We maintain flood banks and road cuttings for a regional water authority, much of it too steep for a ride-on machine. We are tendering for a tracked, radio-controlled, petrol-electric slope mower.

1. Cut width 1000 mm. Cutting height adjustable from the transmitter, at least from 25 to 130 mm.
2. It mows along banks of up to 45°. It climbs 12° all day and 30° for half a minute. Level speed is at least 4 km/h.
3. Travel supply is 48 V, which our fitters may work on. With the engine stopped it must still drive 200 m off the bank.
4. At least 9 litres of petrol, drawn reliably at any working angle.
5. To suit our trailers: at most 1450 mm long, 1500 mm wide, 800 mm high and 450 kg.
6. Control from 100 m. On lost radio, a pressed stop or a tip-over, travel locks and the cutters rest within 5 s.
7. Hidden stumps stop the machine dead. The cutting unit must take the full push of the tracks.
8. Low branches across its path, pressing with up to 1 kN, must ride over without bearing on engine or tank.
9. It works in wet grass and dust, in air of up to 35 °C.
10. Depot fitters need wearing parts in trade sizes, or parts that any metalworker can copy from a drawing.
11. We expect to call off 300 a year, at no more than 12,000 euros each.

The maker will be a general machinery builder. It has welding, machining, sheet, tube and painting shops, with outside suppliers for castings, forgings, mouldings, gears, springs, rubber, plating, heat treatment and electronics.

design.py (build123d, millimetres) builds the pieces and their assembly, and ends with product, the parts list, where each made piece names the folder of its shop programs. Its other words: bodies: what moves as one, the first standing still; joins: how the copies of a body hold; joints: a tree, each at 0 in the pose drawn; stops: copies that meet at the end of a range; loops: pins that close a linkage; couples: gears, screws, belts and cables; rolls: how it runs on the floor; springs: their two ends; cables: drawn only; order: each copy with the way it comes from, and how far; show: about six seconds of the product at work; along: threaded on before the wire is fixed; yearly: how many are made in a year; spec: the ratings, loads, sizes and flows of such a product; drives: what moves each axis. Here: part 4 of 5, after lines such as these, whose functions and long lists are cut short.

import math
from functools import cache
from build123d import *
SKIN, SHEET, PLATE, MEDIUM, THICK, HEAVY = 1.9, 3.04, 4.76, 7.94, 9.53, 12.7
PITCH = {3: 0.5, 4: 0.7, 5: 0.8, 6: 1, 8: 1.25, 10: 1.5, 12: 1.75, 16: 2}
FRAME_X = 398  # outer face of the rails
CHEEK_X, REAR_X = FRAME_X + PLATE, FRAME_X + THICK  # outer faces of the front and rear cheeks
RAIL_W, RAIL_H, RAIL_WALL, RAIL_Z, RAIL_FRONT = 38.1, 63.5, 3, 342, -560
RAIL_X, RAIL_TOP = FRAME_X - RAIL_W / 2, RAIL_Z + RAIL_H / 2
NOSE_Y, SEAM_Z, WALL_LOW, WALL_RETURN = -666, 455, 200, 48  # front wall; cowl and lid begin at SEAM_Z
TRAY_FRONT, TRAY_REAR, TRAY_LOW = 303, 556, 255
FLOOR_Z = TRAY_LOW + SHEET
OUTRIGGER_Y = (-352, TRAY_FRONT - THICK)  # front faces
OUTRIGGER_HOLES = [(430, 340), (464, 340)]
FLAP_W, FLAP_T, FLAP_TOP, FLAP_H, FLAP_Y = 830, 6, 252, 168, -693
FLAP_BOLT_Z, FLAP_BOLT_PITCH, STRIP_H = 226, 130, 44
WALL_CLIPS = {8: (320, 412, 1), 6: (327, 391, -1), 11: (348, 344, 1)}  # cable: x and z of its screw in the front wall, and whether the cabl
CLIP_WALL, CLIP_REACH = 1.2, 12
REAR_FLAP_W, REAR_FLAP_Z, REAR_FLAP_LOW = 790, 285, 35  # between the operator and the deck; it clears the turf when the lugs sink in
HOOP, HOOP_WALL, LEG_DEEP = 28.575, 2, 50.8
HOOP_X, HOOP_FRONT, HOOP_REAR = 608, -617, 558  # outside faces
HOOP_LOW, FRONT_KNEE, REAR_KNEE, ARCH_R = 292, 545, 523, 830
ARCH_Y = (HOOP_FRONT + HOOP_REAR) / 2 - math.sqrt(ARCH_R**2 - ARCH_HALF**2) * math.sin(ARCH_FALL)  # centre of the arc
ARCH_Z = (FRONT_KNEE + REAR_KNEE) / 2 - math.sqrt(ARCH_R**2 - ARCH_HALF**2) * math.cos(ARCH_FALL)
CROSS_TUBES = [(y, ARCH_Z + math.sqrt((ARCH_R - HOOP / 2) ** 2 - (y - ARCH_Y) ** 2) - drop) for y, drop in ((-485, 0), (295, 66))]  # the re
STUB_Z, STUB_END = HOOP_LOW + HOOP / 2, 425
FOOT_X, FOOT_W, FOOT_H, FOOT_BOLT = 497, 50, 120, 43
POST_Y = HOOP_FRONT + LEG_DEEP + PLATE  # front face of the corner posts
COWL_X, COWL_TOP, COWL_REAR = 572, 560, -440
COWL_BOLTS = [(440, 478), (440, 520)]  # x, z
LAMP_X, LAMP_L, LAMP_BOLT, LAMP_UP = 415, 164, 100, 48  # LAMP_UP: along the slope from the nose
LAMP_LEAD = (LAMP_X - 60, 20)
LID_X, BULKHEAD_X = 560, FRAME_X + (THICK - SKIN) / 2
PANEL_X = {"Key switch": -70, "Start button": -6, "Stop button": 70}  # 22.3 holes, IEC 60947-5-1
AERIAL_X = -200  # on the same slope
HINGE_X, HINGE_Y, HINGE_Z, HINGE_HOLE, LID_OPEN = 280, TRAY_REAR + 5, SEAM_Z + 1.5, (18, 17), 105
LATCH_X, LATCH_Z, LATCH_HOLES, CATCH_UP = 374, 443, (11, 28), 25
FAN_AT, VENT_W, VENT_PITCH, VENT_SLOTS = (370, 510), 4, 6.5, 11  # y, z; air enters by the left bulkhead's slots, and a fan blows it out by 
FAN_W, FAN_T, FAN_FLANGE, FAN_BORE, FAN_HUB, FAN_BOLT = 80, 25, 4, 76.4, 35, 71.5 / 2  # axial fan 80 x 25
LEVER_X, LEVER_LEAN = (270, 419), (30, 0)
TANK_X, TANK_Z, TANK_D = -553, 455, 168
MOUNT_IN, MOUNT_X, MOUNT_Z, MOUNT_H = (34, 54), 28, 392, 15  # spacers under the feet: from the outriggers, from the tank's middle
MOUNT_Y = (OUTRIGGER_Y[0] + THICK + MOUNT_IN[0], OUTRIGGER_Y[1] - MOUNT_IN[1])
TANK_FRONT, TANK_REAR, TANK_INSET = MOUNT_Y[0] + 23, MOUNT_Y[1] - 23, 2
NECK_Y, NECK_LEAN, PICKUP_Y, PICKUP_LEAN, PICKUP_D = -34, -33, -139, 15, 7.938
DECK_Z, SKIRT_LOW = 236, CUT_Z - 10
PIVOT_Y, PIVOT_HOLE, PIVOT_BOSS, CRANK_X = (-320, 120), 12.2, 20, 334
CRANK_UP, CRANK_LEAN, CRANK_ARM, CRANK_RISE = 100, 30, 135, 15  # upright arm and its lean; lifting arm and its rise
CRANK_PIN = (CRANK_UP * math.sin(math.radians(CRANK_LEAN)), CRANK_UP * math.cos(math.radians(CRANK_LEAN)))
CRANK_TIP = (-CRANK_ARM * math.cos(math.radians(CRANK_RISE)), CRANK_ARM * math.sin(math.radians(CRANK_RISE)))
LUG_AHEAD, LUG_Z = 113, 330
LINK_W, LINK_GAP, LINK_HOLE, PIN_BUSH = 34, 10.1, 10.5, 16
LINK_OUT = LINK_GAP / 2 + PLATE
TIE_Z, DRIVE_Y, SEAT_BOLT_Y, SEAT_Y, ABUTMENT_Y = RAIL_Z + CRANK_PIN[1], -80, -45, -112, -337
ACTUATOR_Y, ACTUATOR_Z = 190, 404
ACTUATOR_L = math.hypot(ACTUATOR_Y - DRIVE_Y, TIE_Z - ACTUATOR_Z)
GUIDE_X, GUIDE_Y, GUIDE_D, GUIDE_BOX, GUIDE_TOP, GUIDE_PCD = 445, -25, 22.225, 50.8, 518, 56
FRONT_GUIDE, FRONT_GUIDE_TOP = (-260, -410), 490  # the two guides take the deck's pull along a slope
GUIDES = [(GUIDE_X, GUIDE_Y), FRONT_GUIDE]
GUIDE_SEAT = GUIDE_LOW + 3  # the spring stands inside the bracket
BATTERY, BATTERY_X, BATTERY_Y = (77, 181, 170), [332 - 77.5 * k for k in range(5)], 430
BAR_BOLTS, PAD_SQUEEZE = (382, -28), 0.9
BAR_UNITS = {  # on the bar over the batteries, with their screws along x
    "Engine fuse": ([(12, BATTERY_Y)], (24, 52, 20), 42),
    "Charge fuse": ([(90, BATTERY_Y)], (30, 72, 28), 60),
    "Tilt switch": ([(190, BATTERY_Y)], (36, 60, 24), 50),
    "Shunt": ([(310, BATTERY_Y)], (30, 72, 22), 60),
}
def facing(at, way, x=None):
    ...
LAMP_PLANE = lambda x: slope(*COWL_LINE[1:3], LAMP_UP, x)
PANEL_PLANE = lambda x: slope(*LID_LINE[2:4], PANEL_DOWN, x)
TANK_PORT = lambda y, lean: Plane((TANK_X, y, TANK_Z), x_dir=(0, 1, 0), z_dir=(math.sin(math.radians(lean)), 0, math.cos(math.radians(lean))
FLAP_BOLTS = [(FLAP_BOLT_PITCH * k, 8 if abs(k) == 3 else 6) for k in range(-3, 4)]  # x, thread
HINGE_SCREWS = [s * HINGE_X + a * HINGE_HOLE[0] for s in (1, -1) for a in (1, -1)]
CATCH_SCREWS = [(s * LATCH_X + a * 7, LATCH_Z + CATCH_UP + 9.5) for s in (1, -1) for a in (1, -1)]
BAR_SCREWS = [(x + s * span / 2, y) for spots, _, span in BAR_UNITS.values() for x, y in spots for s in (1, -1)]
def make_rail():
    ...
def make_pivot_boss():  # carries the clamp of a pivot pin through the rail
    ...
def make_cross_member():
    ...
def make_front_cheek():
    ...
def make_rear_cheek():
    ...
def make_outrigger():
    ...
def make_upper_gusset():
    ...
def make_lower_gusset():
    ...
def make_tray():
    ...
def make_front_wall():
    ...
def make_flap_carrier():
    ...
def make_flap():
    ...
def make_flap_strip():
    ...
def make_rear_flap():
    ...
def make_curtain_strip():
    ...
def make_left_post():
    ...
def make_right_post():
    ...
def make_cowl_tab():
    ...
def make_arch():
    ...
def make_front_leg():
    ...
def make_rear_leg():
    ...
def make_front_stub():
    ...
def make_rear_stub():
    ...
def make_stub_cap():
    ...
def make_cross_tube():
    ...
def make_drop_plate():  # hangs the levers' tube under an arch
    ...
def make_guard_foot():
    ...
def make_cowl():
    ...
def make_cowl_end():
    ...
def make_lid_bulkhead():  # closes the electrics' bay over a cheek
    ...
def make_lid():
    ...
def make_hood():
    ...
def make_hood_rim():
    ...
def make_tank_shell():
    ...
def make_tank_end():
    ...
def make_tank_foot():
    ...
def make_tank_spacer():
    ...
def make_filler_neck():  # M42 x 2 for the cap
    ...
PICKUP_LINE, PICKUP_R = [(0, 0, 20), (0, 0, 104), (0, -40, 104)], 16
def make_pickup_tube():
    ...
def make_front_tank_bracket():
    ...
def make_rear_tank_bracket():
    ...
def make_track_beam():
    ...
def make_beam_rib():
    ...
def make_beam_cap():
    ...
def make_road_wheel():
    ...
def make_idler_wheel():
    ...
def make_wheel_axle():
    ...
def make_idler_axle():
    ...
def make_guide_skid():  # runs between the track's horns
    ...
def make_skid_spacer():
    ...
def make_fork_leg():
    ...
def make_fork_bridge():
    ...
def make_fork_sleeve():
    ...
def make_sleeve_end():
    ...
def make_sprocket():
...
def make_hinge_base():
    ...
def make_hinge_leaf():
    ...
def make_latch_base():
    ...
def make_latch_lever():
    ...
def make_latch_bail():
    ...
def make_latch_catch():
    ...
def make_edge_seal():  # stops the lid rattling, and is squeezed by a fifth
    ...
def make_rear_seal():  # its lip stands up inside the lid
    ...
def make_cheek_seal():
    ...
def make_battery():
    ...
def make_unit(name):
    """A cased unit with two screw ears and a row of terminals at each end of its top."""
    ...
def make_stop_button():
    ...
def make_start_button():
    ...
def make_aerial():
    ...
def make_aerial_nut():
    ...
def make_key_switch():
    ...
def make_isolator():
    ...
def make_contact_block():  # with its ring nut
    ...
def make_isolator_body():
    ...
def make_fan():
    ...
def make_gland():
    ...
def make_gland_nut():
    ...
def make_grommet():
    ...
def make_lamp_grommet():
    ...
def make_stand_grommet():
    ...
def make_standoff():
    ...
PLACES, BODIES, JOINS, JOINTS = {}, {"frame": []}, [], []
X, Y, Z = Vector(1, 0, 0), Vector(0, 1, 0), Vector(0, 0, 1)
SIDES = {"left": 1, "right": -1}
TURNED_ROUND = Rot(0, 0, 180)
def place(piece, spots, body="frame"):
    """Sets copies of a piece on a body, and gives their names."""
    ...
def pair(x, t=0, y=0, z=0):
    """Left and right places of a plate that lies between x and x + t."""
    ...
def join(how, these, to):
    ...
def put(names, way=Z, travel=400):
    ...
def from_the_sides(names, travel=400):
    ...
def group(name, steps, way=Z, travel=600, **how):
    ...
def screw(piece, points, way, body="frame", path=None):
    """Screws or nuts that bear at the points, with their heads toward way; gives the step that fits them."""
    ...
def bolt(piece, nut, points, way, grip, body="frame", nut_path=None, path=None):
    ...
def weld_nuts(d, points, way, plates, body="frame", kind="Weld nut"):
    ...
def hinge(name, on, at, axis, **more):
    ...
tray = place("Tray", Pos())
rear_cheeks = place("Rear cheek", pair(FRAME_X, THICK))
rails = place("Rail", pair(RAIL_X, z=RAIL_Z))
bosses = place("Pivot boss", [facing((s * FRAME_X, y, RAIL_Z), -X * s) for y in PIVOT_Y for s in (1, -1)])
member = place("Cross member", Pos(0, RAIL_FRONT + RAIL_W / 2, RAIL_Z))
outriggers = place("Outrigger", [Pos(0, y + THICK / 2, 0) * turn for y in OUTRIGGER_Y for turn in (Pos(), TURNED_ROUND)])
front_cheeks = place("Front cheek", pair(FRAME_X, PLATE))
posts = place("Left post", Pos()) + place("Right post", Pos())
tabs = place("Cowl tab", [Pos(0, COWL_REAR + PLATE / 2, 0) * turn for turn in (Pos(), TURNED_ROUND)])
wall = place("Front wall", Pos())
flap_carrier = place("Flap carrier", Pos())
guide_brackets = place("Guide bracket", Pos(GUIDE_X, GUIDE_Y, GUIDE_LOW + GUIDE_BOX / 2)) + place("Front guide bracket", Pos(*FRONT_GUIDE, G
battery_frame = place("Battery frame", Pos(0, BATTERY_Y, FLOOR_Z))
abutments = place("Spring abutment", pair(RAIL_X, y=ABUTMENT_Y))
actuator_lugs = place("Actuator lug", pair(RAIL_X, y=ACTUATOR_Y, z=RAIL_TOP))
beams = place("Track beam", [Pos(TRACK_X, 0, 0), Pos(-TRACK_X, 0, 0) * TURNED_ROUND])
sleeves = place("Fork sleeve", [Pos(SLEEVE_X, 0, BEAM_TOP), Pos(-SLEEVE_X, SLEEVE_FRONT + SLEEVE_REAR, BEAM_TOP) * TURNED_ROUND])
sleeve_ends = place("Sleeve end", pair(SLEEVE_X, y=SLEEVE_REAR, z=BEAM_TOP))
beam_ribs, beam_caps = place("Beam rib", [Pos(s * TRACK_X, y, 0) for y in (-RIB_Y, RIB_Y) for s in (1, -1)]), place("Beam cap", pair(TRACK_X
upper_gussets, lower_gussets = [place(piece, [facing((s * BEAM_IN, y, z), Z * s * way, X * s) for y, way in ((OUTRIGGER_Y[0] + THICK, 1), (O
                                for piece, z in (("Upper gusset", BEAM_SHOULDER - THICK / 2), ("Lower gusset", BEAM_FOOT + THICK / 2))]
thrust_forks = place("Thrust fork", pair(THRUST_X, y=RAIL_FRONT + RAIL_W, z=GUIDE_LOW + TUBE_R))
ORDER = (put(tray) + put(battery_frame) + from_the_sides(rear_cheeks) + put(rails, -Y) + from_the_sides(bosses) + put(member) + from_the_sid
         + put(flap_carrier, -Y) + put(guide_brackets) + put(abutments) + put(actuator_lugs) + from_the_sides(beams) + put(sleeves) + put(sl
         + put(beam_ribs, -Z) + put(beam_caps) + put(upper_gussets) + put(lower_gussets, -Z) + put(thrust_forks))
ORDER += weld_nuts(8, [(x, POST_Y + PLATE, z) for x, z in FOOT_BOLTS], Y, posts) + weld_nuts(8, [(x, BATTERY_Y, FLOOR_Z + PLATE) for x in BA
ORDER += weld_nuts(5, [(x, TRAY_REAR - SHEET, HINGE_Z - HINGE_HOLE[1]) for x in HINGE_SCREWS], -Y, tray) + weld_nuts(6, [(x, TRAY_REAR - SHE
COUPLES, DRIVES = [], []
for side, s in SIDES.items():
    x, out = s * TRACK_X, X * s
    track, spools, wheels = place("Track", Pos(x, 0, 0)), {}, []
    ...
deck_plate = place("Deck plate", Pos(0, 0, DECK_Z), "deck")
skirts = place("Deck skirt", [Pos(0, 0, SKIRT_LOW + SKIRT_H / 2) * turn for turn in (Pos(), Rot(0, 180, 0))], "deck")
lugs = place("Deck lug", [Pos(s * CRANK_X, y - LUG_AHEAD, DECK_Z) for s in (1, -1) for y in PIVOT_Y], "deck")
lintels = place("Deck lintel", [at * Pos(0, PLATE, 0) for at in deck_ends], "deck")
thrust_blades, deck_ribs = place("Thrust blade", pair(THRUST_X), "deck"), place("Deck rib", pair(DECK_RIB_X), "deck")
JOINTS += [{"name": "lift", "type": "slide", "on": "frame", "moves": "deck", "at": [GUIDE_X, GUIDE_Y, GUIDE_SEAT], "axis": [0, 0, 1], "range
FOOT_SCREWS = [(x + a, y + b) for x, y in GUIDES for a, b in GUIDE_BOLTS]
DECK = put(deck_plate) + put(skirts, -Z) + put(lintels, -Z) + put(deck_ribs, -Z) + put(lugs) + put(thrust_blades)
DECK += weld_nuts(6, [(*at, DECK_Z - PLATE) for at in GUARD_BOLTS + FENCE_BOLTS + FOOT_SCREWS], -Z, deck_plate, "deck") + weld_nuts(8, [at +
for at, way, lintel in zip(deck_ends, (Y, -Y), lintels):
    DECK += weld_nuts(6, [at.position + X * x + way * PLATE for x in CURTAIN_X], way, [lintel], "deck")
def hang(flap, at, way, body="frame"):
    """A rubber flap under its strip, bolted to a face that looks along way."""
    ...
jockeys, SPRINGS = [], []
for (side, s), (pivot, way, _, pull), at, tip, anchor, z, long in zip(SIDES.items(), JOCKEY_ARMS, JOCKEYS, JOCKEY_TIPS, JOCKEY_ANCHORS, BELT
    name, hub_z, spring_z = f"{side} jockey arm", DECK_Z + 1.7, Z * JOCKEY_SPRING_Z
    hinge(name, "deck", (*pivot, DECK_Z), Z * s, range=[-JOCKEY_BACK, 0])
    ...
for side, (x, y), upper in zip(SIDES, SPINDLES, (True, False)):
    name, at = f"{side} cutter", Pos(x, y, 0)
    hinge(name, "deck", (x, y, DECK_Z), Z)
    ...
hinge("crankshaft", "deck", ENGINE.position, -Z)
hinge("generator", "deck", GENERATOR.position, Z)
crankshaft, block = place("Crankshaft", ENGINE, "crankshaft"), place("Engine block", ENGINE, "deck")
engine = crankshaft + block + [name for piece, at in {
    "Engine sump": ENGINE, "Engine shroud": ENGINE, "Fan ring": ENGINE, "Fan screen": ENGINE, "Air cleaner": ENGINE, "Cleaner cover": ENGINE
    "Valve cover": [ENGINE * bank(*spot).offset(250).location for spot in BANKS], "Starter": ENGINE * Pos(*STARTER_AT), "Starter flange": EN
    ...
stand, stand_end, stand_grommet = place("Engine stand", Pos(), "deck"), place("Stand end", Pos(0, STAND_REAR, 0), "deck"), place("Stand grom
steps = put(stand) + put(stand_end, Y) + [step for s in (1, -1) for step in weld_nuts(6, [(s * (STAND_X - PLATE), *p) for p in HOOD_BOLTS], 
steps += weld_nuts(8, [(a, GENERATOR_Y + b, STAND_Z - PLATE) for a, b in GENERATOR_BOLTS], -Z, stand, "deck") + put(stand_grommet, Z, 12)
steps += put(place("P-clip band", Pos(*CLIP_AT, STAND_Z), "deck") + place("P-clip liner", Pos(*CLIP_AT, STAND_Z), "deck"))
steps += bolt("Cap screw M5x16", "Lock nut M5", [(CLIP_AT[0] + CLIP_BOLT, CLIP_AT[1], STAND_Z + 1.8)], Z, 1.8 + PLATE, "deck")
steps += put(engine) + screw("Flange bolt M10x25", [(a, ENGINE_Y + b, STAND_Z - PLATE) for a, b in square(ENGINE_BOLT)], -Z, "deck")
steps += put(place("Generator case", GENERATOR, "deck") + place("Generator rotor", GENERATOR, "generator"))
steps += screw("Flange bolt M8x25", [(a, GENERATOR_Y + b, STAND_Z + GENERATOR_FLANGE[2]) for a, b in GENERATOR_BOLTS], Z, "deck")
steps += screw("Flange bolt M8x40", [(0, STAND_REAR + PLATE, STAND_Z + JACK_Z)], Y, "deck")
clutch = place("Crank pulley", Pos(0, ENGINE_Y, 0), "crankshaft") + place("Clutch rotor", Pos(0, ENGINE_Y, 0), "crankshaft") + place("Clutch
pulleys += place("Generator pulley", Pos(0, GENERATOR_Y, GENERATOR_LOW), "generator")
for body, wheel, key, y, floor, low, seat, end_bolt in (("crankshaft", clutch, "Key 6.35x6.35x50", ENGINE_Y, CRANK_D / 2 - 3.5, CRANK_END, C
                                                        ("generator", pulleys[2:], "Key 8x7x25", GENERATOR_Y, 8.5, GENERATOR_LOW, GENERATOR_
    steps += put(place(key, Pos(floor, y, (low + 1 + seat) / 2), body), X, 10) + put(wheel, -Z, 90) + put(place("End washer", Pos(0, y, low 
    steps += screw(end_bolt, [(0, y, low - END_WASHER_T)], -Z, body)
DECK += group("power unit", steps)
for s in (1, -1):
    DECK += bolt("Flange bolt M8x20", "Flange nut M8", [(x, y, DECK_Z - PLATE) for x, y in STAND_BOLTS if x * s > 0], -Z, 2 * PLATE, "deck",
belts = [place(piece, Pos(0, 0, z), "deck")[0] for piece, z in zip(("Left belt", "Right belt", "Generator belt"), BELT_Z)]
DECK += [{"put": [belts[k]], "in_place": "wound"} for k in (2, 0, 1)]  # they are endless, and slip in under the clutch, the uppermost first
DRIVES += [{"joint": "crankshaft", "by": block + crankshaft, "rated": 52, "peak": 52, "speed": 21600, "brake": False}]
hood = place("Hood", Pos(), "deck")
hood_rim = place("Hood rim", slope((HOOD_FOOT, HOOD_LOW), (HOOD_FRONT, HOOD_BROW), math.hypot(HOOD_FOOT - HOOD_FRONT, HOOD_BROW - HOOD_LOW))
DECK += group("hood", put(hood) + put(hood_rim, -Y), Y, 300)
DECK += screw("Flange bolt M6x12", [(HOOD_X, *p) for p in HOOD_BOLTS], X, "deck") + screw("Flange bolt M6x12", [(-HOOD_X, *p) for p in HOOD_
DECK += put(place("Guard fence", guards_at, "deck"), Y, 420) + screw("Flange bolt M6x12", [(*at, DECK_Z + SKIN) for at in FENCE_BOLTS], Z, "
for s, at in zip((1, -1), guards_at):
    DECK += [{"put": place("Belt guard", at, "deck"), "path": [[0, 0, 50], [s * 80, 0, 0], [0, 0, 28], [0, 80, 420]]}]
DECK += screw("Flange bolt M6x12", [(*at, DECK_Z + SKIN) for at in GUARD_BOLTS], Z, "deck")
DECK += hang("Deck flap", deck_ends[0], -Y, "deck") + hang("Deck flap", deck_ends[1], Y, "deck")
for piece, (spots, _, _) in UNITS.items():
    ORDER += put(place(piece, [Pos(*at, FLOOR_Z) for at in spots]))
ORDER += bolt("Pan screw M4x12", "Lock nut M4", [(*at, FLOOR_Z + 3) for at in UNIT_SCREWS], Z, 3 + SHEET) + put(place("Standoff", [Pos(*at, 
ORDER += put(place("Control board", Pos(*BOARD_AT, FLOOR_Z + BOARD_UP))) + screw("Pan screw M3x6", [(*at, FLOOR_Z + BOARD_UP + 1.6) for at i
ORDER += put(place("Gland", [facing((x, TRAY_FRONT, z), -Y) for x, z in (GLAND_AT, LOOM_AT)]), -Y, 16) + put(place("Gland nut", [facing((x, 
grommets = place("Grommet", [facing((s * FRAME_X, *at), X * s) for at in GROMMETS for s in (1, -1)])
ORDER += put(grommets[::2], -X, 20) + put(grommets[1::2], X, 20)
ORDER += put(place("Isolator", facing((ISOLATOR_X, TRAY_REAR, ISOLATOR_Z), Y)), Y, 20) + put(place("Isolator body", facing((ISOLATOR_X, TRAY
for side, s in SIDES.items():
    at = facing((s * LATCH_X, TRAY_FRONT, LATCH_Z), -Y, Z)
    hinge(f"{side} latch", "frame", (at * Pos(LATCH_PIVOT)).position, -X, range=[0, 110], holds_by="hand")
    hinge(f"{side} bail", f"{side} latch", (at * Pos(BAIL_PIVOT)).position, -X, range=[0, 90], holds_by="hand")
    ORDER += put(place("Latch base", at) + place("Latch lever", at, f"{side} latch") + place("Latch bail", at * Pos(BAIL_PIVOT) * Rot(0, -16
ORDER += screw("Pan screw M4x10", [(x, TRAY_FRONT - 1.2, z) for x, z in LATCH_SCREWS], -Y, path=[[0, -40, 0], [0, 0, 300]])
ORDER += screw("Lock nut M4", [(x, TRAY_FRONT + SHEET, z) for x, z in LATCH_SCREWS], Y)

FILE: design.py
for d, (x, z, up) in WALL_CLIPS.items():
    ORDER += put(place(f"Cable clip {d}", facing((x, TRAY_FRONT + SHEET, z), Y, Z * up)), Y, 20)
ORDER += screw("Pan screw M5x12", [(x, TRAY_FRONT, z) for x, z, _ in WALL_CLIPS.values()], -Y) + screw("Lock nut M5", [(x, TRAY_FRONT + SHEET + 2 * CLIP_WALL, z) for x, z, _ in WALL_CLIPS.values()], Y)
BATTERY_TOP = FLOOR_Z + BATTERY[2]
BAR_Z = BATTERY_TOP + FLAP_T - PAD_SQUEEZE
ORDER += put(place("Battery", [Pos(x, BATTERY_Y, FLOOR_Z) for x in BATTERY_X])) + put(place("Battery pad", Pos(0, BATTERY_Y, BATTERY_TOP))) + put(place("Battery bar", Pos(0, BATTERY_Y, BAR_Z)))
ORDER += screw("Patch bolt M8x180", [(x, BATTERY_Y, BAR_Z + PLATE) for x in BAR_BOLTS], Z)
for piece, (spots, _, _) in BAR_UNITS.items():
    ORDER += put(place(piece, [Pos(*at, BAR_Z + PLATE) * Rot(0, 0, 90) for at in spots]))
ORDER += screw("Pan screw M4x8", [(*at, BAR_Z + PLATE + 3) for at in BAR_SCREWS], Z)
seal, rear_seal = place("Edge seal", Pos(0, TRAY_FRONT, SEAM_Z)), place("Rear seal", Pos(0, TRAY_REAR, SEAM_Z))
cheek_seals = place("Cheek seal", pair(FRAME_X + THICK / 2, y=(TRAY_FRONT + TRAY_REAR) / 2 - 1, z=SEAM_Z))
join("clamp", seal, tray)

join("glue", rear_seal + cheek_seals, tray + rear_cheeks)
ties = place("Cable tie", [Pos(-RAIL_X, y, RAIL_Z) for y in (-250, -100, 50)])
join("tie", ties, rails[1:])
ORDER += put(seal + rear_seal, Z, 20) + put(cheek_seals, Z, 20) + [{"put": ties, "in_place": "tied"}]

# ---------------------------------------------------------------- lift
guide_bushes = place("Guide bush", [Pos(*at, GUIDE_SEAT) for at in GUIDES])
join("press", guide_bushes, guide_brackets)
ORDER += put(guide_bushes, Z, 70)
LOOPS, HANGERS = [], []


def pin_bush(at, body, piece="Pin bush"):
    return place(piece, facing(Vector(at) - X * (LINK_GAP / 2), X), body)


def twin(piece, at, body):
    return place(piece, [Pos(a * (LINK_GAP + PLATE) / 2, 0, 0) * at for a in (1, -1)], body)


for side, s in SIDES.items():
    x, out, tie = s * CRANK_X, X * s, f"{side} tie"
    steps, tie_pins, pivots = [], [], []
    for end, y in zip(("front", "rear"), PIVOT_Y):
        name, hanger = f"{side} {end} crank", f"{side} {end} hanger"
        pivot = Vector(x, y, RAIL_Z)
        top, tip, foot = pivot + (0, *CRANK_PIN), pivot + (0, *CRANK_TIP), Vector(x, y - LUG_AHEAD, LUG_Z)
        hinge(name, "frame", pivot, X, range=[0, 2 * CRANK_LEAN])
        hinge(hanger, name, tip, X)
        LOOPS += [{"between": [hanger, "deck"], "at": list(foot), "axis": [1, 0, 0]}]
        crank, hub = place("Bell crank", Pos(pivot), name), place("Crank hub", facing((s * HUB_X, y, RAIL_Z), out), name)
        bushes = place("Flanged bush", [facing((s * HUB_X, y, RAIL_Z), -out), facing((s * (HUB_X + HUB_L), y, RAIL_Z), out)], name)
        join("weld", hub, crank)
        join("press", bushes, hub)
        steps += group(name, put(crank) + put(hub, out, 50) + put(bushes[:1], -out, 20) + put(bushes[1:], out, 20) + put(pin_bush(top, tie), out, 20), -out, 30)
        tie_pins += bolt("Hex bolt M10x35", "Lock nut M10", [top + out * LINK_OUT], out, 2 * LINK_OUT, tie)
        outer, inner = twin("Hanger", Pos(foot) * Rot(math.degrees(math.atan2((tip - foot).Z, (tip - foot).Y)), 0, 0), hanger)[::s]
        from_above = lambda inward: [[-s * inward, 0, 0], [0, 0, 400]]
        HANGERS += [{"put": pin_bush(tip, hanger, "Hanger bush") + pin_bush(foot, hanger, "Hanger bush"), "path": from_above(20)}]
        HANGERS += group(hanger, put([outer]) + weld_nuts(8, [p + out * LINK_OUT for p in (tip, foot)], out, [outer], hanger, "Hanger nut"), path=from_above(-6))
        HANGERS += [{"put": [inner], "path": from_above(5.5)}] + screw("Patch bolt M8x30", [p - out * LINK_OUT for p in (tip, foot)], -out, hanger, from_above(31))
        pivots += put(place("Pivot pin", facing((s * (FRAME_X - RAIL_W), y, RAIL_Z), -out)), -out, 110) + screw("Lock nut M12", [(s * FRAME_X, y, RAIL_Z)], out)
    hinge(tie, f"{side} front crank", (x, TIE_FRONT, TIE_Z), X)
    LOOPS += [{"between": [tie, f"{side} rear crank"], "at": list(top), "axis": [1, 0, 0]}]
    bars = twin("Tie bar", Pos(x, TIE_FRONT, TIE_Z), tie)[::s]
    steps = put(bars[:1]) + steps + put(pin_bush((x, DRIVE_Y, TIE_Z), tie, "Drive spacer") + pin_bush((x, SEAT_BOLT_Y, TIE_Z), tie), -out, 20) + put(bars[1:], -out, 20) + tie_pins
    ORDER += group(f"{side} linkage", steps, path=[[-s * 10, 0, 0], [0, 0, 300]]) + pivots

    spring_at = Vector(s * RAIL_X, SEAT_Y, TIE_Z)
    seat, rod = place("Spring seat", Pos(0, 0, TIE_Z) * Rot(0, 90 - 90 * s, 0), tie), place("Spring rod", facing(spring_at + Y * (PLATE + 3), -Y), tie)
    join("weld", rod, seat)
    spring = place("Lift spring", facing(spring_at, -Y), tie)
    SPRINGS += [{"copy": spring[0], "from": [tie, list(spring_at)], "to": ["frame", [s * RAIL_X, ABUTMENT_Y, TIE_Z]]}]
    ORDER += group(f"{side} spring", put(seat) + put(rod, -Y) + put(spring, -Y), path=[[0, 30, 0], [0, 0, 200]])
    ORDER += bolt("Hex bolt M10x40", "Lock nut M10", [(s * DRIVE_PIN_X, SEAT_BOLT_Y, TIE_Z)], out, 2 * LINK_OUT + PLATE, tie)

    rear_eye, front_eye, case, ram = Vector(s * RAIL_X, ACTUATOR_Y, ACTUATOR_Z), Vector(s * RAIL_X, DRIVE_Y, TIE_Z), f"{side} actuator", f"{side} ram"
    along = (front_eye - rear_eye).normalized()
    at = facing(rear_eye, along, X.cross(along))
    stroke = math.hypot(ACTUATOR_Y - DRIVE_Y + 2 * CRANK_PIN[0], TIE_Z - ACTUATOR_Z) - ACTUATOR_L
    hinge(case, "frame", rear_eye, X)
    JOINTS += [{"name": ram, "type": "slide", "on": case, "moves": ram, "at": list(front_eye), "axis": list(along), "range": [0, stroke]}]
    LOOPS += [{"between": [ram, tie], "at": list(front_eye), "axis": [1, 0, 0]}]
    housing, push_rod = place("Actuator housing", at, case), place("Actuator rod", at, ram)
    DRIVES += [{"joint": ram, "by": housing + push_rod, "rated": 3000, "peak": 3000, "speed": 8, "brake": True}]  # it has no brake but a screw that locks itself
    ORDER += put(place("Drive pin", facing((s * DRIVE_PIN_X, DRIVE_Y, TIE_Z), out), tie), out, 60) + screw("Lock nut M12", [(x - s * LINK_OUT, DRIVE_Y, TIE_Z)], -out, tie)
    ORDER += [{"put": housing + push_rod + place("Actuator motor", at, case), "turn": {"at": list(front_eye), "axis": [1, 0, 0], "angle": 15}, "path": [[s * 30, 0, 0], [0, 0, 200]]}]
    ORDER += bolt("Hex bolt M10x45", "Lock nut M10", [rear_eye + out * (ACTUATOR_EYE / 2)], out, ACTUATOR_EYE, case)
    pin_end = Vector(s * (DRIVE_PIN_X + DRIVE_END), DRIVE_Y, TIE_Z)
    ORDER += put(place("Large washer", facing(pin_end, out), tie), out, 10) + screw("Patch bolt M8x16", [pin_end + out * 2], out, tie)

for (x, y), piece in zip(GUIDES, ("Guide rod", "Front guide rod")):  # each is slid up its bush; then the deck is raised under them, and hung
    foot, rod = place("Guide foot", Pos(x, y, DECK_Z), "deck"), place(piece, Pos(x, y, DECK_Z + 4), "deck")
    join("weld", rod, foot)
    ORDER += group(piece.lower(), put(foot) + put(rod), -Z, 300)
ORDER += group("deck", DECK, -Z, 700) + HANGERS
for k, (x, y) in enumerate(FOOT_SCREWS):  # they slip in sideways under the brackets
    aside = [0, 2 * (y - GUIDE_Y), 0] if k < 4 else [0.75 * (x - FRONT_GUIDE[0]), 0, 0]
    ORDER += screw("Flange bolt M6x20", [(x, y, DECK_Z + 8)], Z, "deck", [[0, 0, 22], aside, [0, 0, 400]])
guide_spring = place("Guide spring", Pos(GUIDE_X, GUIDE_Y, GUIDE_SEAT + 4))
SPRINGS += [{"copy": guide_spring[0], "from": ["frame", [GUIDE_X, GUIDE_Y, GUIDE_SEAT + 4]], "to": ["deck", [GUIDE_X, GUIDE_Y, GUIDE_TOP]]}]
ORDER += put(guide_spring, Z, 250) + put(place("Spring cap", Pos(GUIDE_X, GUIDE_Y, GUIDE_TOP), "deck"), Z, 20) + screw("Flange bolt M8x20", [(GUIDE_X, GUIDE_Y, GUIDE_TOP + 5)], Z, "deck")

# ---------------------------------------------------------------- tank
for piece, y, way in (("Front tank bracket", OUTRIGGER_Y[0] + THICK, Y), ("Rear tank bracket", OUTRIGGER_Y[1], -Y)):
    ORDER += put(place(piece, Pos(0, y, 0))) + bolt("Flange bolt M10x25", "Flange nut M10", [Vector(-x, y, z) + way * PLATE for x, z in OUTRIGGER_HOLES], way, PLATE + THICK)
shell = place("Tank shell", Pos())
tank_ends = place("Tank end", [facing((TANK_X, y, TANK_Z), way) for y, way in ((TANK_FRONT + TANK_INSET, Y), (TANK_REAR - TANK_INSET, -Y))])
tank_feet = place("Tank foot", [Pos(TANK_X, TANK_FRONT + TANK_INSET, MOUNT_Z + MOUNT_H), Pos(TANK_X, TANK_REAR - TANK_INSET, MOUNT_Z + MOUNT_H) * TURNED_ROUND])
NECK, PICKUP = TANK_PORT(NECK_Y, NECK_LEAN), TANK_PORT(PICKUP_Y, PICKUP_LEAN)
neck, pickup = place("Filler neck", NECK.location), place("Pickup tube", PICKUP.location)
join("weld", tank_ends + neck + pickup, shell)
join("weld", tank_feet, tank_ends)
mounts = [(TANK_X + a * MOUNT_X, y) for y in MOUNT_Y for a in (1, -1)]
ORDER += put(place("Tank spacer", [Pos(*at, MOUNT_Z) for at in mounts]), Z, 40)
ORDER += group("tank", put(shell) + put(neck, NECK.z_dir, 50) + put(pickup, PICKUP.z_dir, 200) + put(tank_ends[:1], -Y) + put(tank_ends[1:], Y) + put(tank_feet[:1], -Y) + put(tank_feet[1:], Y))
ORDER += bolt("Flange bolt M6x40", "Flange nut M6", [(*at, MOUNT_Z - PLATE) for at in mounts], -Z, PLATE + MOUNT_H + SHEET)
hose_clip = place("Hose clip", facing(PICKUP.from_local_coords(PICKUP_LINE[-1]), PICKUP.y_dir, -Y))
join("clamp", hose_clip, pickup)
pickup_hose, swing_at = place("Pickup hose", Pos()), STRAINER_AT + Z * 12
join("press", pickup_hose, pickup)
ORDER += put(hose_clip, -PICKUP.y_dir, 15)  # weight and hose are fed in through the neck
ORDER += [{"put": place("Pickup weight", facing(STRAINER_AT, Y)), "turn": {"at": list(swing_at), "axis": list(Y.cross(NECK.z_dir)), "angle": 90},
           "path": [list(NECK.origin - swing_at - (STRAINER_AT - swing_at).rotate(Axis((0, 0, 0), Y.cross(NECK.z_dir)), 90)), list(NECK.z_dir * 200)]}]
ORDER += [{"put": pickup_hose, "in_place": "threaded"}] + put(place("Tank cap", NECK.location), NECK.z_dir, 30)

# ---------------------------------------------------------------- guard
steps, arches = [], place("Arch", pair(HOOP_X - HOOP / 2, y=ARCH_Y, z=ARCH_Z))
tubes = place("Cross tube", [facing((HOOP - HOOP_X, *at), X) for at in CROSS_TUBES])
drops = place("Drop plate", pair(HOOP_X - HOOP, MEDIUM))
join("weld", tubes[:1] * 2 + tubes[1:] * 2 + drops, arches + drops + arches)
steps += put(arches[:1]) + put(drops[:1], -Z) + put(tubes, -X) + put(drops[1:], -X) + put(arches[1:], -X)
guard_bolts = []
for arch, s, turn in zip(arches, (1, -1), (Pos(), TURNED_ROUND)):
    front, rear = [Pos(s * (HOOP_X - HOOP / 2), y, STUB_Z) * turn for y in (HOOP_FRONT + LEG_DEEP / 2, HOOP_REAR - LEG_DEEP / 2)]
    legs, stubs = place("Front leg", front) + place("Rear leg", rear), place("Front stub", front) + place("Rear stub", rear)
    tops = place("Stub cap", [facing((at.position.X, at.position.Y, knee - SKIN), X, Z) for at, knee in ((front, FRONT_KNEE), (rear, REAR_KNEE))])  # the arch's ends are shorter than the legs are deep
    cap = place("Stub cap", Pos(s * STUB_END, front.position.Y, STUB_Z) * turn)
    feet = [facing((s * FOOT_X, POST_Y, STUB_Z), -Y, Z), facing((s * REAR_X, rear.position.Y, STUB_Z), X * s, Z)]
    plates = place("Guard foot", feet)
    for these, to in ((tops, [arch]), (legs, tops), (stubs, legs), (plates, stubs), (cap, stubs[:1])):
        join("weld", these, to)
    steps += put(tops, -Z) + put(legs, -Z) + put(stubs, -Z) + put(cap + plates, -Z)
    for foot, way in zip(feet, (-Y, X * s)):
        guard_bolts += screw("Flange bolt M8x16", [(foot * Pos(a * FOOT_BOLT, 0, PLATE)).position for a in (1, -1)], way)
ORDER += group("guard", steps) + guard_bolts

# ---------------------------------------------------------------- cowl, flap, lid and levers
cowl, cowl_ends = place("Cowl", Pos()), place("Cowl end", pair(COWL_X - SKIN, SKIN))
join("weld", cowl_ends, cowl)
steps = put(cowl) + from_the_sides(cowl_ends)
for s in (1, -1):
    at = LAMP_PLANE(s * LAMP_X)
    grommets = place("Lamp grommet", LAMP_PLANE(0).location * Pos(s * LAMP_LEAD[0], LAMP_LEAD[1], -SKIN))
    lamp, lens = place("Lamp housing", at.location), place("Lamp lens", at.location * LAMP_AIM)
    join("snap", grommets, cowl)
    steps += put(grommets, -at.z_dir, 10) + put(lamp + lens + place("Lamp reflector", at.location * LAMP_AIM), at.z_dir, 50)
    steps += bolt("Flange bolt M8x16", "Flange nut M8", [at.from_local_coords((a * LAMP_BOLT, 0, -SKIN)) for a in (1, -1)], -at.z_dir, SKIN + 2)
switch = place("Rocker switch", LAMP_PLANE(0).location)
join("snap", switch, cowl)
ORDER += group("cowl", steps + put(switch, at.z_dir, 30), -Y, 400)
ORDER += bolt("Flange bolt M8x20", "Flange nut M8", [(s * x, COWL_REAR + PLATE, z) for s in (1, -1) for x, z in COWL_BOLTS], Y, PLATE + SKIN)
ORDER += put(place("Flap", Pos(0, FLAP_Y, 0)), -Y) + put(place("Flap strip", Pos(0, FLAP_Y - FLAP_T, 0)), -Y)
for d in (6, 8):
    ORDER += bolt(f"Flange bolt M{d}x25", f"Lock nut M{d}", [(x, FLAP_Y - FLAP_T - SHEET, FLAP_BOLT_Z) for x, thread in FLAP_BOLTS if thread == d], -Y, SHEET + FLAP_T + PLATE,
                  nut_path=[[0, 12, 0], [0, 0, -150]])
ORDER += hang("Rear flap", Pos(0, TRAY_REAR, REAR_FLAP_Z) * TURNED_ROUND, Y)

hinge("lid", "frame", (0, HINGE_Y, HINGE_Z), -X, range=[0, LID_OPEN], holds_by="hand")  # open, its weight lies past centre and two cords hold it
lid, bulkheads = place("Lid", Pos(), "lid"), place("Lid bulkhead", pair(BULKHEAD_X, SKIN), "lid")
join("weld", bulkheads, lid)
steps = put(lid) + from_the_sides(bulkheads)
for s in (1, -1):
    steps += put(place("Hinge base", Pos(s * HINGE_X, HINGE_Y, HINGE_Z)) + place("Hinge leaf", Pos(s * HINGE_X, HINGE_Y, HINGE_Z), "lid"), Y, 30)
steps += bolt("Pan screw M5x12", "Lock nut M5", [(x, TRAY_REAR + 2.5, HINGE_Z + HINGE_HOLE[1]) for x in HINGE_SCREWS], Y, 2.5 + SKIN, "lid")
steps += put(place("Latch catch", [facing((s * LATCH_X, TRAY_FRONT, LATCH_Z + CATCH_UP), -Y, Z) for s in (1, -1)], "lid"), -Y, 30)
steps += bolt("Pan screw M4x10", "Lock nut M4", [(x, TRAY_FRONT - 1.2, z) for x, z in CATCH_SCREWS], -Y, 1.2 + SKIN, "lid")
for piece, x in PANEL_X.items():
    at = PANEL_PLANE(x)
    steps += put(place(piece, at.location, "lid"), at.z_dir, 30) + put(place(f"{piece.split()[0]} contacts", at.location * Pos(0, 0, -SKIN) * Rot(180, 0, 0), "lid"), -at.z_dir, 20)
at = PANEL_PLANE(AERIAL_X)
steps += put(place("Aerial", at.location, "lid"), at.z_dir, 30) + put(place("Aerial nut", at.location * Pos(0, 0, -SKIN) * Rot(180, 0, 0), "lid"), -at.z_dir, 20)
steps += put(place("Fan", facing((-BULKHEAD_X, *FAN_AT), X, Y), "lid"), X, 40)
for a in (1, -1):  # the nuts slip in between the fan's flanges
    holes = [(-BULKHEAD_X - SKIN, FAN_AT[0] + a * FAN_BOLT, FAN_AT[1] + b * FAN_BOLT) for b in (1, -1)]
    steps += bolt("Pan screw M4x12", "Lock nut M4", holes, -X, SKIN + FAN_FLANGE, "lid", [[8, 0, 0], [0, a * 12, 0], [40, 0, 0]])
ORDER += group("lid", steps, path=[[0, 0, 10], [0, 30, 0], [0, 0, 60], [0, 400, 0]]) + screw("Pan screw M5x12", [(x, TRAY_REAR + 2.5, HINGE_Z - HINGE_HOLE[1]) for x in HINGE_SCREWS], Y)

for name, x, lean in zip(("choke", "throttle"), LEVER_X, LEVER_LEAN):
    at = Pos(x, *CROSS_TUBES[1])
    case, lever = place("Lever case", at), place("Hand lever", at * Pos(LEVER_AT) * Rot(0, lean, 0), name)
    hinge(name, "frame", (at * Pos(LEVER_AT)).position, Y, range=[-30 - lean, 30 - lean], holds_by=case + lever)
    join("clamp", case, tubes[1:])
    ORDER += put(case + lever, -Y, 40) + put(place("Lever strap", at), Y, 40) + screw("Pan screw M5x16", [at.position + (0, 3, a * 21) for a in (1, -1)], Y)


def copies(piece, shape):
    return [spot * shape for spot in PLACES[piece]]


if __name__ == "__main__":
    assembly = Compound(children=[
        *copies("Tray", make_tray()),  # Tray
        *copies("Rear cheek", make_rear_cheek()),  # Rear cheek
        *copies("Rail", make_rail()),  # Rail
        *copies("Pivot boss", make_pivot_boss()),  # Pivot boss
        *copies("Cross member", make_cross_member()),  # Cross member
        *copies("Outrigger", make_outrigger()),  # Outrigger
        *copies("Front cheek", make_front_cheek()),  # Front cheek
        *copies("Left post", make_left_post()),  # Left post
        *copies("Right post", make_right_post()),  # Right post
        *copies("Cowl tab", make_cowl_tab()),  # Cowl tab
        *copies("Front wall", make_front_wall()),  # Front wall
        *copies("Flap carrier", make_flap_carrier()),  # Flap carrier
        *copies("Guide bracket", make_guide_bracket()),  # Guide bracket
        *copies("Front guide bracket", make_front_guide_bracket()),  # Front guide bracket
        *copies("Battery frame", make_battery_frame()),  # Battery frame
        *copies("Spring abutment", make_spring_abutment()),  # Spring abutment
        *copies("Actuator lug", make_actuator_lug()),  # Actuator lug
        *copies("Track beam", make_track_beam()),  # Track beam
        *copies("Fork sleeve", make_fork_sleeve()),  # Fork sleeve
        *copies("Sleeve end", make_sleeve_end()),  # Sleeve end
        *copies("Beam rib", make_beam_rib()),  # Beam rib
        *copies("Beam cap", make_beam_cap()),  # Beam cap
        *copies("Upper gusset", make_upper_gusset()),  # Upper gusset
        *copies("Lower gusset", make_lower_gusset()),  # Lower gusset
        *copies("Thrust fork", make_thrust_fork()),  # Thrust fork
        *copies("Track", make_track()),  # Track
        *copies("Road wheel", make_road_wheel()),  # Road wheel
        *copies("Wheel axle", make_wheel_axle()),  # Wheel axle
        *copies("Support ring", make_support_ring()),  # Support ring
        *copies("Guide skid", make_guide_skid()),  # Guide skid
        *copies("Skid spacer", make_skid_spacer()),  # Skid spacer
        *copies("Fork leg", make_fork_leg()),  # Fork leg
        *copies("Fork bridge", make_fork_bridge()),  # Fork bridge
        *copies("Idler wheel", make_idler_wheel()),  # Idler wheel
        *copies("Idler axle", make_idler_axle()),  # Idler axle
        *copies("Motor stator", make_motor_stator()),  # Motor stator
        *copies("Motor rotor", make_motor_rotor()),  # Motor rotor
        *copies("Reducer output", make_reducer_output()),  # Reducer output
        *copies("Reducer case", make_reducer_case()),  # Reducer case
        *copies("Motor brake", make_motor_brake()),  # Motor brake
        *copies("Breather", make_breather()),  # Breather
        *copies("Sprocket hub", make_sprocket_hub()),  # Sprocket hub
        *copies("Sprocket", make_sprocket()),  # Sprocket
        *copies("End washer", make_end_washer()),  # End washer
        *copies("Deck plate", make_deck_plate()),  # Deck plate
        *copies("Deck skirt", make_deck_skirt()),  # Deck skirt
        *copies("Deck lug", make_deck_lug()),  # Deck lug
        *copies("Deck lintel", make_deck_lintel()),  # Deck lintel
        *copies("Deck rib", make_deck_rib()),  # Deck rib
        *copies("Guard fence", make_guard_fence()),  # Guard fence
        *copies("Thrust blade", make_thrust_blade()),  # Thrust blade
        *copies("Deck flap", make_deck_flap()),  # Deck flap
        *copies("Rear flap", make_rear_flap()),  # Rear flap
        *copies("Curtain strip", make_curtain_strip()),  # Curtain strip
        *copies("Spindle housing", make_spindle_housing()),  # Spindle housing
        *copies("Spindle", make_spindle()),  # Spindle
        *copies("Bearing spacer", make_bearing_spacer()),  # Bearing spacer
        *copies("Spindle pulley", make_spindle_pulley()),  # Spindle pulley
        *copies("Blade carrier", make_blade_carrier()),  # Blade carrier
        *copies("Wrap cup", make_wrap_cup()),  # Wrap cup
        *copies("Blade", make_blade()),  # Blade
        *copies("Blade bolt", make_blade_bolt()),  # Blade bolt
        *copies("Left jockey arm", make_left_jockey_arm()),  # Left jockey arm
        *copies("Right jockey arm", make_right_jockey_arm()),  # Right jockey arm
        *copies("Jockey pin", make_jockey_pin()),  # Jockey pin
        *copies("Jockey spring", make_jockey_spring()),  # Jockey spring
        *copies("Jockey rim", make_jockey_rim()),  # Jockey rim
        *copies("Tall jockey post", make_tall_jockey_post()),  # Tall jockey post

        *copies("Jockey hub", make_jockey_hub()),  # Jockey hub
        *copies("Crankshaft", make_crankshaft()),  # Crankshaft
        *copies("Engine block", make_engine_block()),  # Engine block
        *copies("Engine sump", make_engine_sump()),  # Engine sump
        *copies("Engine shroud", make_engine_shroud()),  # Engine shroud
        *copies("Fan ring", make_fan_ring()),  # Fan ring
        *copies("Fan screen", make_fan_screen()),  # Fan screen
        *copies("Air cleaner", make_air_cleaner()),  # Air cleaner
        *copies("Cleaner cover", make_cleaner_cover()),  # Cleaner cover
        *copies("Carburettor", make_carburettor()),  # Carburettor
        *copies("Silencer", make_silencer()),  # Silencer
        *copies("Oil filter", make_oil_filter()),  # Oil filter
        *copies("Valve cover", make_valve_cover()),  # Valve cover
        *copies("Starter", make_starter()),  # Starter
        *copies("Starter flange", make_starter_flange()),  # Starter flange
        *copies("Starter boot", make_starter_boot()),  # Starter boot
        *copies("Pump bracket", make_pump_bracket()),  # Pump bracket
        *copies("Fuel pump", make_fuel_pump()),  # Fuel pump
        *copies("Fuel filter", make_fuel_filter()),  # Fuel filter
        *copies("Dipstick tube", make_dipstick_tube()),  # Dipstick tube
        *copies("Dipstick cap", make_dipstick_cap()),  # Dipstick cap
        *copies("Heat shield", make_heat_shield()),  # Heat shield
        *copies("Cylinder baffle", make_cylinder_baffle()),  # Cylinder baffle
        *copies("Plug cap", make_plug_cap()),  # Plug cap
        *copies("Head bracket", make_head_bracket()),  # Head bracket
        *copies("Filter clip", make_hose_clip()),  # Filter clip
        *copies("Shroud bolt", make_shroud_bolt()),  # Shroud bolt
        *copies("Engine stand", make_engine_stand()),  # Engine stand
        *copies("Stand end", make_stand_end()),  # Stand end
        *copies("Stand grommet", make_stand_grommet()),  # Stand grommet
        *copies("P-clip band", make_p_clip_band()),  # P-clip band
        *copies("P-clip liner", make_p_clip_liner()),  # P-clip liner
        *copies("Generator case", make_generator_case()),  # Generator case
        *copies("Generator rotor", make_generator_rotor()),  # Generator rotor
        *copies("Crank pulley", make_crank_pulley()),  # Crank pulley
        *copies("Clutch rotor", make_clutch_rotor()),  # Clutch rotor
        *copies("Clutch field", make_clutch_field()),  # Clutch field
        *copies("Generator pulley", make_generator_pulley()),  # Generator pulley
        *copies("Left belt", make_belt(0)),  # Left belt
        *copies("Right belt", make_belt(1)),  # Right belt
        *copies("Generator belt", make_belt(2)),  # Generator belt
        *copies("Hood", make_hood()),  # Hood
        *copies("Hood rim", make_hood_rim()),  # Hood rim
        *copies("Guide foot", make_guide_foot()),  # Guide foot
        *copies("Guide rod", make_guide_rod()),  # Guide rod
        *copies("Front guide rod", make_front_guide_rod()),  # Front guide rod
        *copies("Belt guard", make_belt_guard()),  # Belt guard
        *copies("Guide bush", make_guide_bush()),  # Guide bush
        *copies("Bell crank", make_bell_crank()),  # Bell crank
        *copies("Crank hub", make_crank_hub()),  # Crank hub
        *copies("Flanged bush", make_flanged_bush()),  # Flanged bush
        *copies("Hanger", make_hanger()),  # Hanger
        *copies("Pin bush", make_pin_bush()),  # Pin bush
        *copies("Hanger bush", make_hanger_bush()),  # Hanger bush
        *copies("Drive spacer", make_drive_spacer()),  # Drive spacer
        *copies("Pivot pin", make_pivot_pin()),  # Pivot pin
        *copies("Tie bar", make_tie_bar()),  # Tie bar
        *copies("Spring seat", make_spring_seat()),  # Spring seat
        *copies("Spring rod", make_spring_rod()),  # Spring rod
        *copies("Lift spring", make_lift_spring()),  # Lift spring
        *copies("Actuator housing", make_actuator_housing()),  # Actuator housing
        *copies("Actuator rod", make_actuator_rod()),  # Actuator rod
        *copies("Actuator motor", make_actuator_motor()),  # Actuator motor
        *copies("Drive pin", make_drive_pin()),  # Drive pin
        *copies("Large washer", make_large_washer()),  # Large washer
        *copies("Guide spring", make_guide_spring()),  # Guide spring
        *copies("Spring cap", make_spring_cap()),  # Spring cap
        *copies("Front tank bracket", make_front_tank_bracket()),  # Front tank bracket
        *copies("Rear tank bracket", make_rear_tank_bracket()),  # Rear tank bracket
        *copies("Tank shell", make_tank_shell()),  # Tank shell
        *copies("Tank end", make_tank_end()),  # Tank end
        *copies("Tank foot", make_tank_foot()),  # Tank foot
        *copies("Filler neck", make_filler_neck()),  # Filler neck
        *copies("Pickup tube", make_pickup_tube()),  # Pickup tube
        *copies("Tank spacer", make_tank_spacer()),  # Tank spacer
        *copies("Tank cap", make_tank_cap()),  # Tank cap
        *copies("Hose clip", make_hose_clip()),  # Hose clip
        *copies("Pickup hose", make_pickup_hose()),  # Pickup hose
        *copies("Pickup weight", make_pickup_weight()),  # Pickup weight
        *copies("Motor driver", make_unit("Motor driver")),  # Motor driver
        *copies("Charge regulator", make_unit("Charge regulator")),  # Charge regulator
        *copies("Converter", make_unit("Converter")),  # Converter
        *copies("Contactor", make_unit("Contactor")),  # Contactor
        *copies("Pack fuse", make_unit("Pack fuse")),  # Pack fuse
        *copies("Starter fuse", make_unit("Starter fuse")),  # Starter fuse
        *copies("Receiver", make_unit("Receiver")),  # Receiver
        *copies("Engine fuse", make_unit("Engine fuse")),  # Engine fuse
        *copies("Charge fuse", make_unit("Charge fuse")),  # Charge fuse
        *copies("Tilt switch", make_unit("Tilt switch")),  # Tilt switch
        *copies("Shunt", make_unit("Shunt")),  # Shunt
        *copies("Cable clip 6", make_cable_clip(6)),  # Cable clip 6
        *copies("Cable clip 8", make_cable_clip(8)),  # Cable clip 8
        *copies("Cable clip 11", make_cable_clip(11)),  # Cable clip 11
        *copies("Standoff", make_standoff()),  # Standoff
        *copies("Control board", make_control_board()),  # Control board
        *copies("Gland", make_gland()),  # Gland
        *copies("Gland nut", make_gland_nut()),  # Gland nut
        *copies("Grommet", make_grommet()),  # Grommet
        *copies("Isolator", make_isolator()),  # Isolator
        *copies("Isolator body", make_isolator_body()),  # Isolator body
        *copies("Latch base", make_latch_base()),  # Latch base
        *copies("Latch lever", make_latch_lever()),  # Latch lever
        *copies("Latch bail", make_latch_bail()),  # Latch bail
        *copies("Battery", make_battery()),  # Battery
        *copies("Battery pad", make_battery_pad()),  # Battery pad
        *copies("Battery bar", make_battery_bar()),  # Battery bar
        *copies("Edge seal", make_edge_seal()),  # Edge seal
        *copies("Rear seal", make_rear_seal()),  # Rear seal
        *copies("Cheek seal", make_cheek_seal()),  # Cheek seal
        *copies("Cable tie", make_cable_tie()),  # Cable tie
        *copies("Arch", make_arch()),  # Arch
        *copies("Cross tube", make_cross_tube()),  # Cross tube
        *copies("Drop plate", make_drop_plate()),  # Drop plate
        *copies("Front leg", make_front_leg()),  # Front leg
        *copies("Rear leg", make_rear_leg()),  # Rear leg
        *copies("Front stub", make_front_stub()),  # Front stub
        *copies("Rear stub", make_rear_stub()),  # Rear stub
        *copies("Stub cap", make_stub_cap()),  # Stub cap
        *copies("Guard foot", make_guard_foot()),  # Guard foot
        *copies("Cowl", make_cowl()),  # Cowl
        *copies("Cowl end", make_cowl_end()),  # Cowl end
        *copies("Lamp grommet", make_lamp_grommet()),  # Lamp grommet
        *copies("Lamp housing", make_lamp_housing()),  # Lamp housing
        *copies("Lamp lens", make_lamp_lens()),  # Lamp lens
        *copies("Lamp reflector", make_lamp_reflector()),  # Lamp reflector
        *copies("Rocker switch", make_rocker_switch()),  # Rocker switch
        *copies("Flap", make_flap()),  # Flap
        *copies("Flap strip", make_flap_strip()),  # Flap strip
        *copies("Lid", make_lid()),  # Lid
        *copies("Lid bulkhead", make_lid_bulkhead()),  # Lid bulkhead
        *copies("Fan", make_fan()),  # Fan
        *copies("Aerial", make_aerial()),  # Aerial
        *copies("Aerial nut", make_aerial_nut()),  # Aerial nut
        *copies("Hinge base", make_hinge_base()),  # Hinge base
        *copies("Hinge leaf", make_hinge_leaf()),  # Hinge leaf
        *copies("Latch catch", make_latch_catch()),  # Latch catch
        *copies("Key switch", make_key_switch()),  # Key switch
        *copies("Key contacts", make_contact_block()),  # Key contacts
        *copies("Start button", make_start_button()),  # Start button
        *copies("Start contacts", make_contact_block()),  # Start contacts
        *copies("Stop button", make_stop_button()),  # Stop button
        *copies("Stop contacts", make_contact_block()),  # Stop contacts
        *copies("Lever case", make_lever_case()),  # Lever case
        *copies("Hand lever", make_hand_lever()),  # Hand lever
        *copies("Lever strap", make_lever_strap()),  # Lever strap
        *copies("Weld nut M8", make_weld_nut(8)),  # Weld nut M8
        *copies("Weld nut M5", make_weld_nut(5)),  # Weld nut M5
        *copies("Bearing 6204 outer ring", make_outer_ring(6204)),  # Bearing 6204 outer ring
        *copies("Bearing 6204 inner ring", make_inner_ring(6204)),  # Bearing 6204 inner ring
        *copies("Flange bolt M10x25", make_flange_bolt(10, 25)),  # Flange bolt M10x25
        *copies("Hex bolt M10x140", make_hex_bolt(10, 140)),  # Hex bolt M10x140
        *copies("Lock nut M10", make_lock_nut(10)),  # Lock nut M10
        *copies("Flange bolt M10x16", make_flange_bolt(10, 16)),  # Flange bolt M10x16
        *copies("Flange bolt M8x20", make_flange_bolt(8, 20)),  # Flange bolt M8x20
        *copies("Nut M12", make_nut(12)),  # Nut M12
        *copies("Hex bolt M12x100", make_hex_bolt(12, 100)),  # Hex bolt M12x100
        *copies("Key 8x7x40", make_key(8, 7, 40)),  # Key 8x7x40
        *copies("Weld nut M6", make_weld_nut(6)),  # Weld nut M6
        *copies("Bearing 6205 outer ring", make_outer_ring(6205)),  # Bearing 6205 outer ring
        *copies("Bearing 6205 inner ring", make_inner_ring(6205)),  # Bearing 6205 inner ring
        *copies("Flange bolt M8x16", make_flange_bolt(8, 16)),  # Flange bolt M8x16
        *copies("Hex bolt M10x35", make_hex_bolt(10, 35)),  # Hex bolt M10x35
        *copies("Flange nut M10", make_flange_nut(10)),  # Flange nut M10
        *copies("Cap screw M5x16", make_cap_screw(5, 16)),  # Cap screw M5x16
        *copies("Lock nut M5", make_lock_nut(5)),  # Lock nut M5
        *copies("Key 6.35x6.35x50", make_key(6.35, 6.35, 50)),  # Key 6.35x6.35x50
        *copies("Crank bolt 7-16x38", make_hex_bolt(11.11, 38)),  # Crank bolt 7-16x38
        *copies("Key 8x7x25", make_key(8, 7, 25)),  # Key 8x7x25
        *copies("Flange nut M8", make_flange_nut(8)),  # Flange nut M8
        *copies("Flange bolt M6x12", make_flange_bolt(6, 12)),  # Flange bolt M6x12
        *copies("Flange bolt M6x20", make_flange_bolt(6, 20)),  # Flange bolt M6x20
        *copies("Flange nut M6", make_flange_nut(6)),  # Flange nut M6
        *copies("Lock nut M12", make_lock_nut(12)),  # Lock nut M12
        *copies("Hex bolt M10x40", make_hex_bolt(10, 40)),  # Hex bolt M10x40
        *copies("Hex bolt M10x45", make_hex_bolt(10, 45)),  # Hex bolt M10x45
        *copies("Flange bolt M6x40", make_flange_bolt(6, 40)),  # Flange bolt M6x40
        *copies("Pan screw M4x12", make_pan_screw(4, 12)),  # Pan screw M4x12
        *copies("Lock nut M4", make_lock_nut(4)),  # Lock nut M4
        *copies("Pan screw M3x6", make_pan_screw(3, 6)),  # Pan screw M3x6
        *copies("Pan screw M4x10", make_pan_screw(4, 10)),  # Pan screw M4x10
        *copies("Patch bolt M8x180", make_hex_bolt(8, 180)),  # Patch bolt M8x180
        *copies("Flange bolt M6x25", make_flange_bolt(6, 25)),  # Flange bolt M6x25
        *copies("Lock nut M6", make_lock_nut(6)),  # Lock nut M6
        *copies("Flange bolt M8x25", make_flange_bolt(8, 25)),  # Flange bolt M8x25
        *copies("Lock nut M8", make_lock_nut(8)),  # Lock nut M8
        *copies("Pan screw M5x12", make_pan_screw(5, 12)),  # Pan screw M5x12
        *copies("Pan screw M5x16", make_pan_screw(5, 16)),  # Pan screw M5x16
        *copies("Pan screw M4x8", make_pan_screw(4, 8)),  # Pan screw M4x8
        *copies("Hanger nut M8", make_weld_nut(8)),  # Hanger nut M8
        *copies("Nut M8", make_nut(8)),  # Nut M8
        *copies("Lock nut M16", make_lock_nut(16)),  # Lock nut M16
        *copies("Flange bolt M8x40", make_flange_bolt(8, 40)),  # Flange bolt M8x40
        *copies("Hex bolt M8x30", make_hex_bolt(8, 30)),  # Hex bolt M8x30
        *copies("Hex bolt M8x45", make_hex_bolt(8, 45)),  # Hex bolt M8x45
        *copies("Patch bolt M8x16", make_hex_bolt(8, 16)),  # Patch bolt M8x16
        *copies("Patch bolt M8x30", make_hex_bolt(8, 30)),  # Patch bolt M8x30
        *copies("Patch bolt M10x25", make_hex_bolt(10, 25)),  # Patch bolt M10x25
        *copies("Patch bolt M10x30", make_hex_bolt(10, 30)),  # Patch bolt M10x30
        *copies("Patch bolt M10x50", make_hex_bolt(10, 50)),  # Patch bolt M10x50
    ])

# ================================================================ the product
RED, YELLOW_ZINC, BLACK = "#d81f36 paint", "#9a8a55 yellow zinc", "black paint"
S235, S355, C45, FREE = "mild steel S235", "structural steel S355", "steel C45", "free-cutting steel 11SMnPb30"
MADE = {
    (S235, RED): ["Tray", "Battery frame", "Battery bar", "Rear cheek", "Rail", "Pivot boss", "Cross member", "Outrigger", "Front cheek", "Left post", "Right post", "Cowl tab", "Front wall", "Flap carrier", "Guide bracket", "Front guide bracket", "Spring abutment", "Actuator lug",
                  "Fork sleeve", "Sleeve end", "Fork leg", "Fork bridge", "Deck plate", "Deck skirt", "Deck lug", "Engine stand", "Belt guard", "Hood", "Hood rim", "Tank shell", "Tank end", "Tank foot", "Filler neck",
                  "Pickup tube", "Arch", "Cross tube", "Front leg", "Rear leg", "Front stub", "Rear stub", "Stub cap", "Guard foot", "Cowl", "Cowl end", "Flap strip", "Lid",
                  "Upper gusset", "Lower gusset", "Beam rib", "Beam cap", "Thrust fork", "Deck lintel", "Deck rib", "Guard fence", "Stand end", "Curtain strip", "Lid bulkhead", "Drop plate"],
    (S235, YELLOW_ZINC): ["Front tank bracket", "Rear tank bracket", "Bell crank", "Crank hub", "Hanger", "Tie bar", "Spring seat", "Spring rod", "Guide foot", "Guide skid", "Skid spacer", "End washer", "Left jockey arm", "Right jockey arm"],
    (C45, YELLOW_ZINC): ["Road wheel", "Idler wheel", "Wheel axle", "Idler axle", "Pivot pin", "Drive pin", "Pin bush", "Hanger bush", "Drive spacer", "Jockey pin", "Spindle housing"],
    (C45, "blackened steel"): ["Spindle"],
    ("alloy steel 42CrMo4", "blackened steel"): ["Blade bolt"],
    (FREE, "blackened steel"): ["Spindle pulley", "Generator pulley", "Bearing spacer"],
    (FREE, YELLOW_ZINC): ["Tall jockey post", "Spring cap", "Tank spacer"],
    (S355, RED): ["Track beam", "Thrust blade"],
    (S355, YELLOW_ZINC): ["Guide rod", "Front guide rod"],
    (S355, BLACK): ["Sprocket", "Sprocket hub", "Blade carrier", "Wrap cup"],
    ("wear steel 450 HB", BLACK): ["Blade"],
    ("spring steel", RED): ["Lift spring"],
    ("spring steel", YELLOW_ZINC): ["Guide spring"],
    ("phosphor bronze", "bronze"): ["Guide bush"],
    ("rubber NR", "#353535 rubber"): ["Flap", "Deck flap", "Rear flap", "Battery pad"],
    ("FR4", "green"): ["Control board"],
}


def thread(d, start, end, male=False, pitch=None):
    return {"male": male, "d": d, "pitch": pitch or PITCH[d], "from": list(start), "to": list(end)}


def unit(name, parts):
    """The parts of one bought unit: piece: (material, finish, grams, threads...)."""
    return {piece: {"bought": name, "material": material, "finish": finish, "grams": grams, **({"threads": threads} if threads else {})} for piece, (material, finish, grams, *threads) in parts.items()}


def fastener(piece):
    kind, _, size = piece.rpartition(" M")
    d, _, long = size.partition("x")
    d, long = int(d), int(long or 0)
    if standard := {"Hex bolt": "ISO4017", "Pan screw": "ISO7045", "Cap screw": "ISO4762", "Nut": "ISO4032", "Lock nut": "ISO10511"}.get(kind):
        return {"bought": f"{standard} M{size}", "finish": "zinc steel"}
    if coat := {"Weld nut": RED, "Hanger nut": YELLOW_ZINC}.get(kind):
        return {"bought": f"hexagon weld nut M{d}, plain steel, DIN 929", "material": "mild steel", "finish": coat, "threads": [thread(d, (0, 0, 0), (0, 0, WELD_NUT[d][1]))]}
    if kind == "Patch bolt":
        return {"bought": f"hexagon bolt M{d} x {long}, class 8.8, with nylon locking patch", "material": "steel, class 8.8", "finish": "zinc steel", "threads": [thread(d, (0, 0, -1), (0, 0, -long), True)]}
    if long:
        return {"bought": f"serrated hex flange bolt M{d} x {long}, class 8.8, zinc plated, DIN 6921", "material": "steel, class 8.8", "finish": YELLOW_ZINC, "threads": [thread(d, (0, 0, -1), (0, 0, -long), True)]}
    return {"bought": f"serrated flange nut M{d}, class 8, zinc plated, DIN 6923", "material": "steel, class 8", "finish": "zinc steel", "threads": [thread(d, (0, 0, 0), (0, 0, d))]}
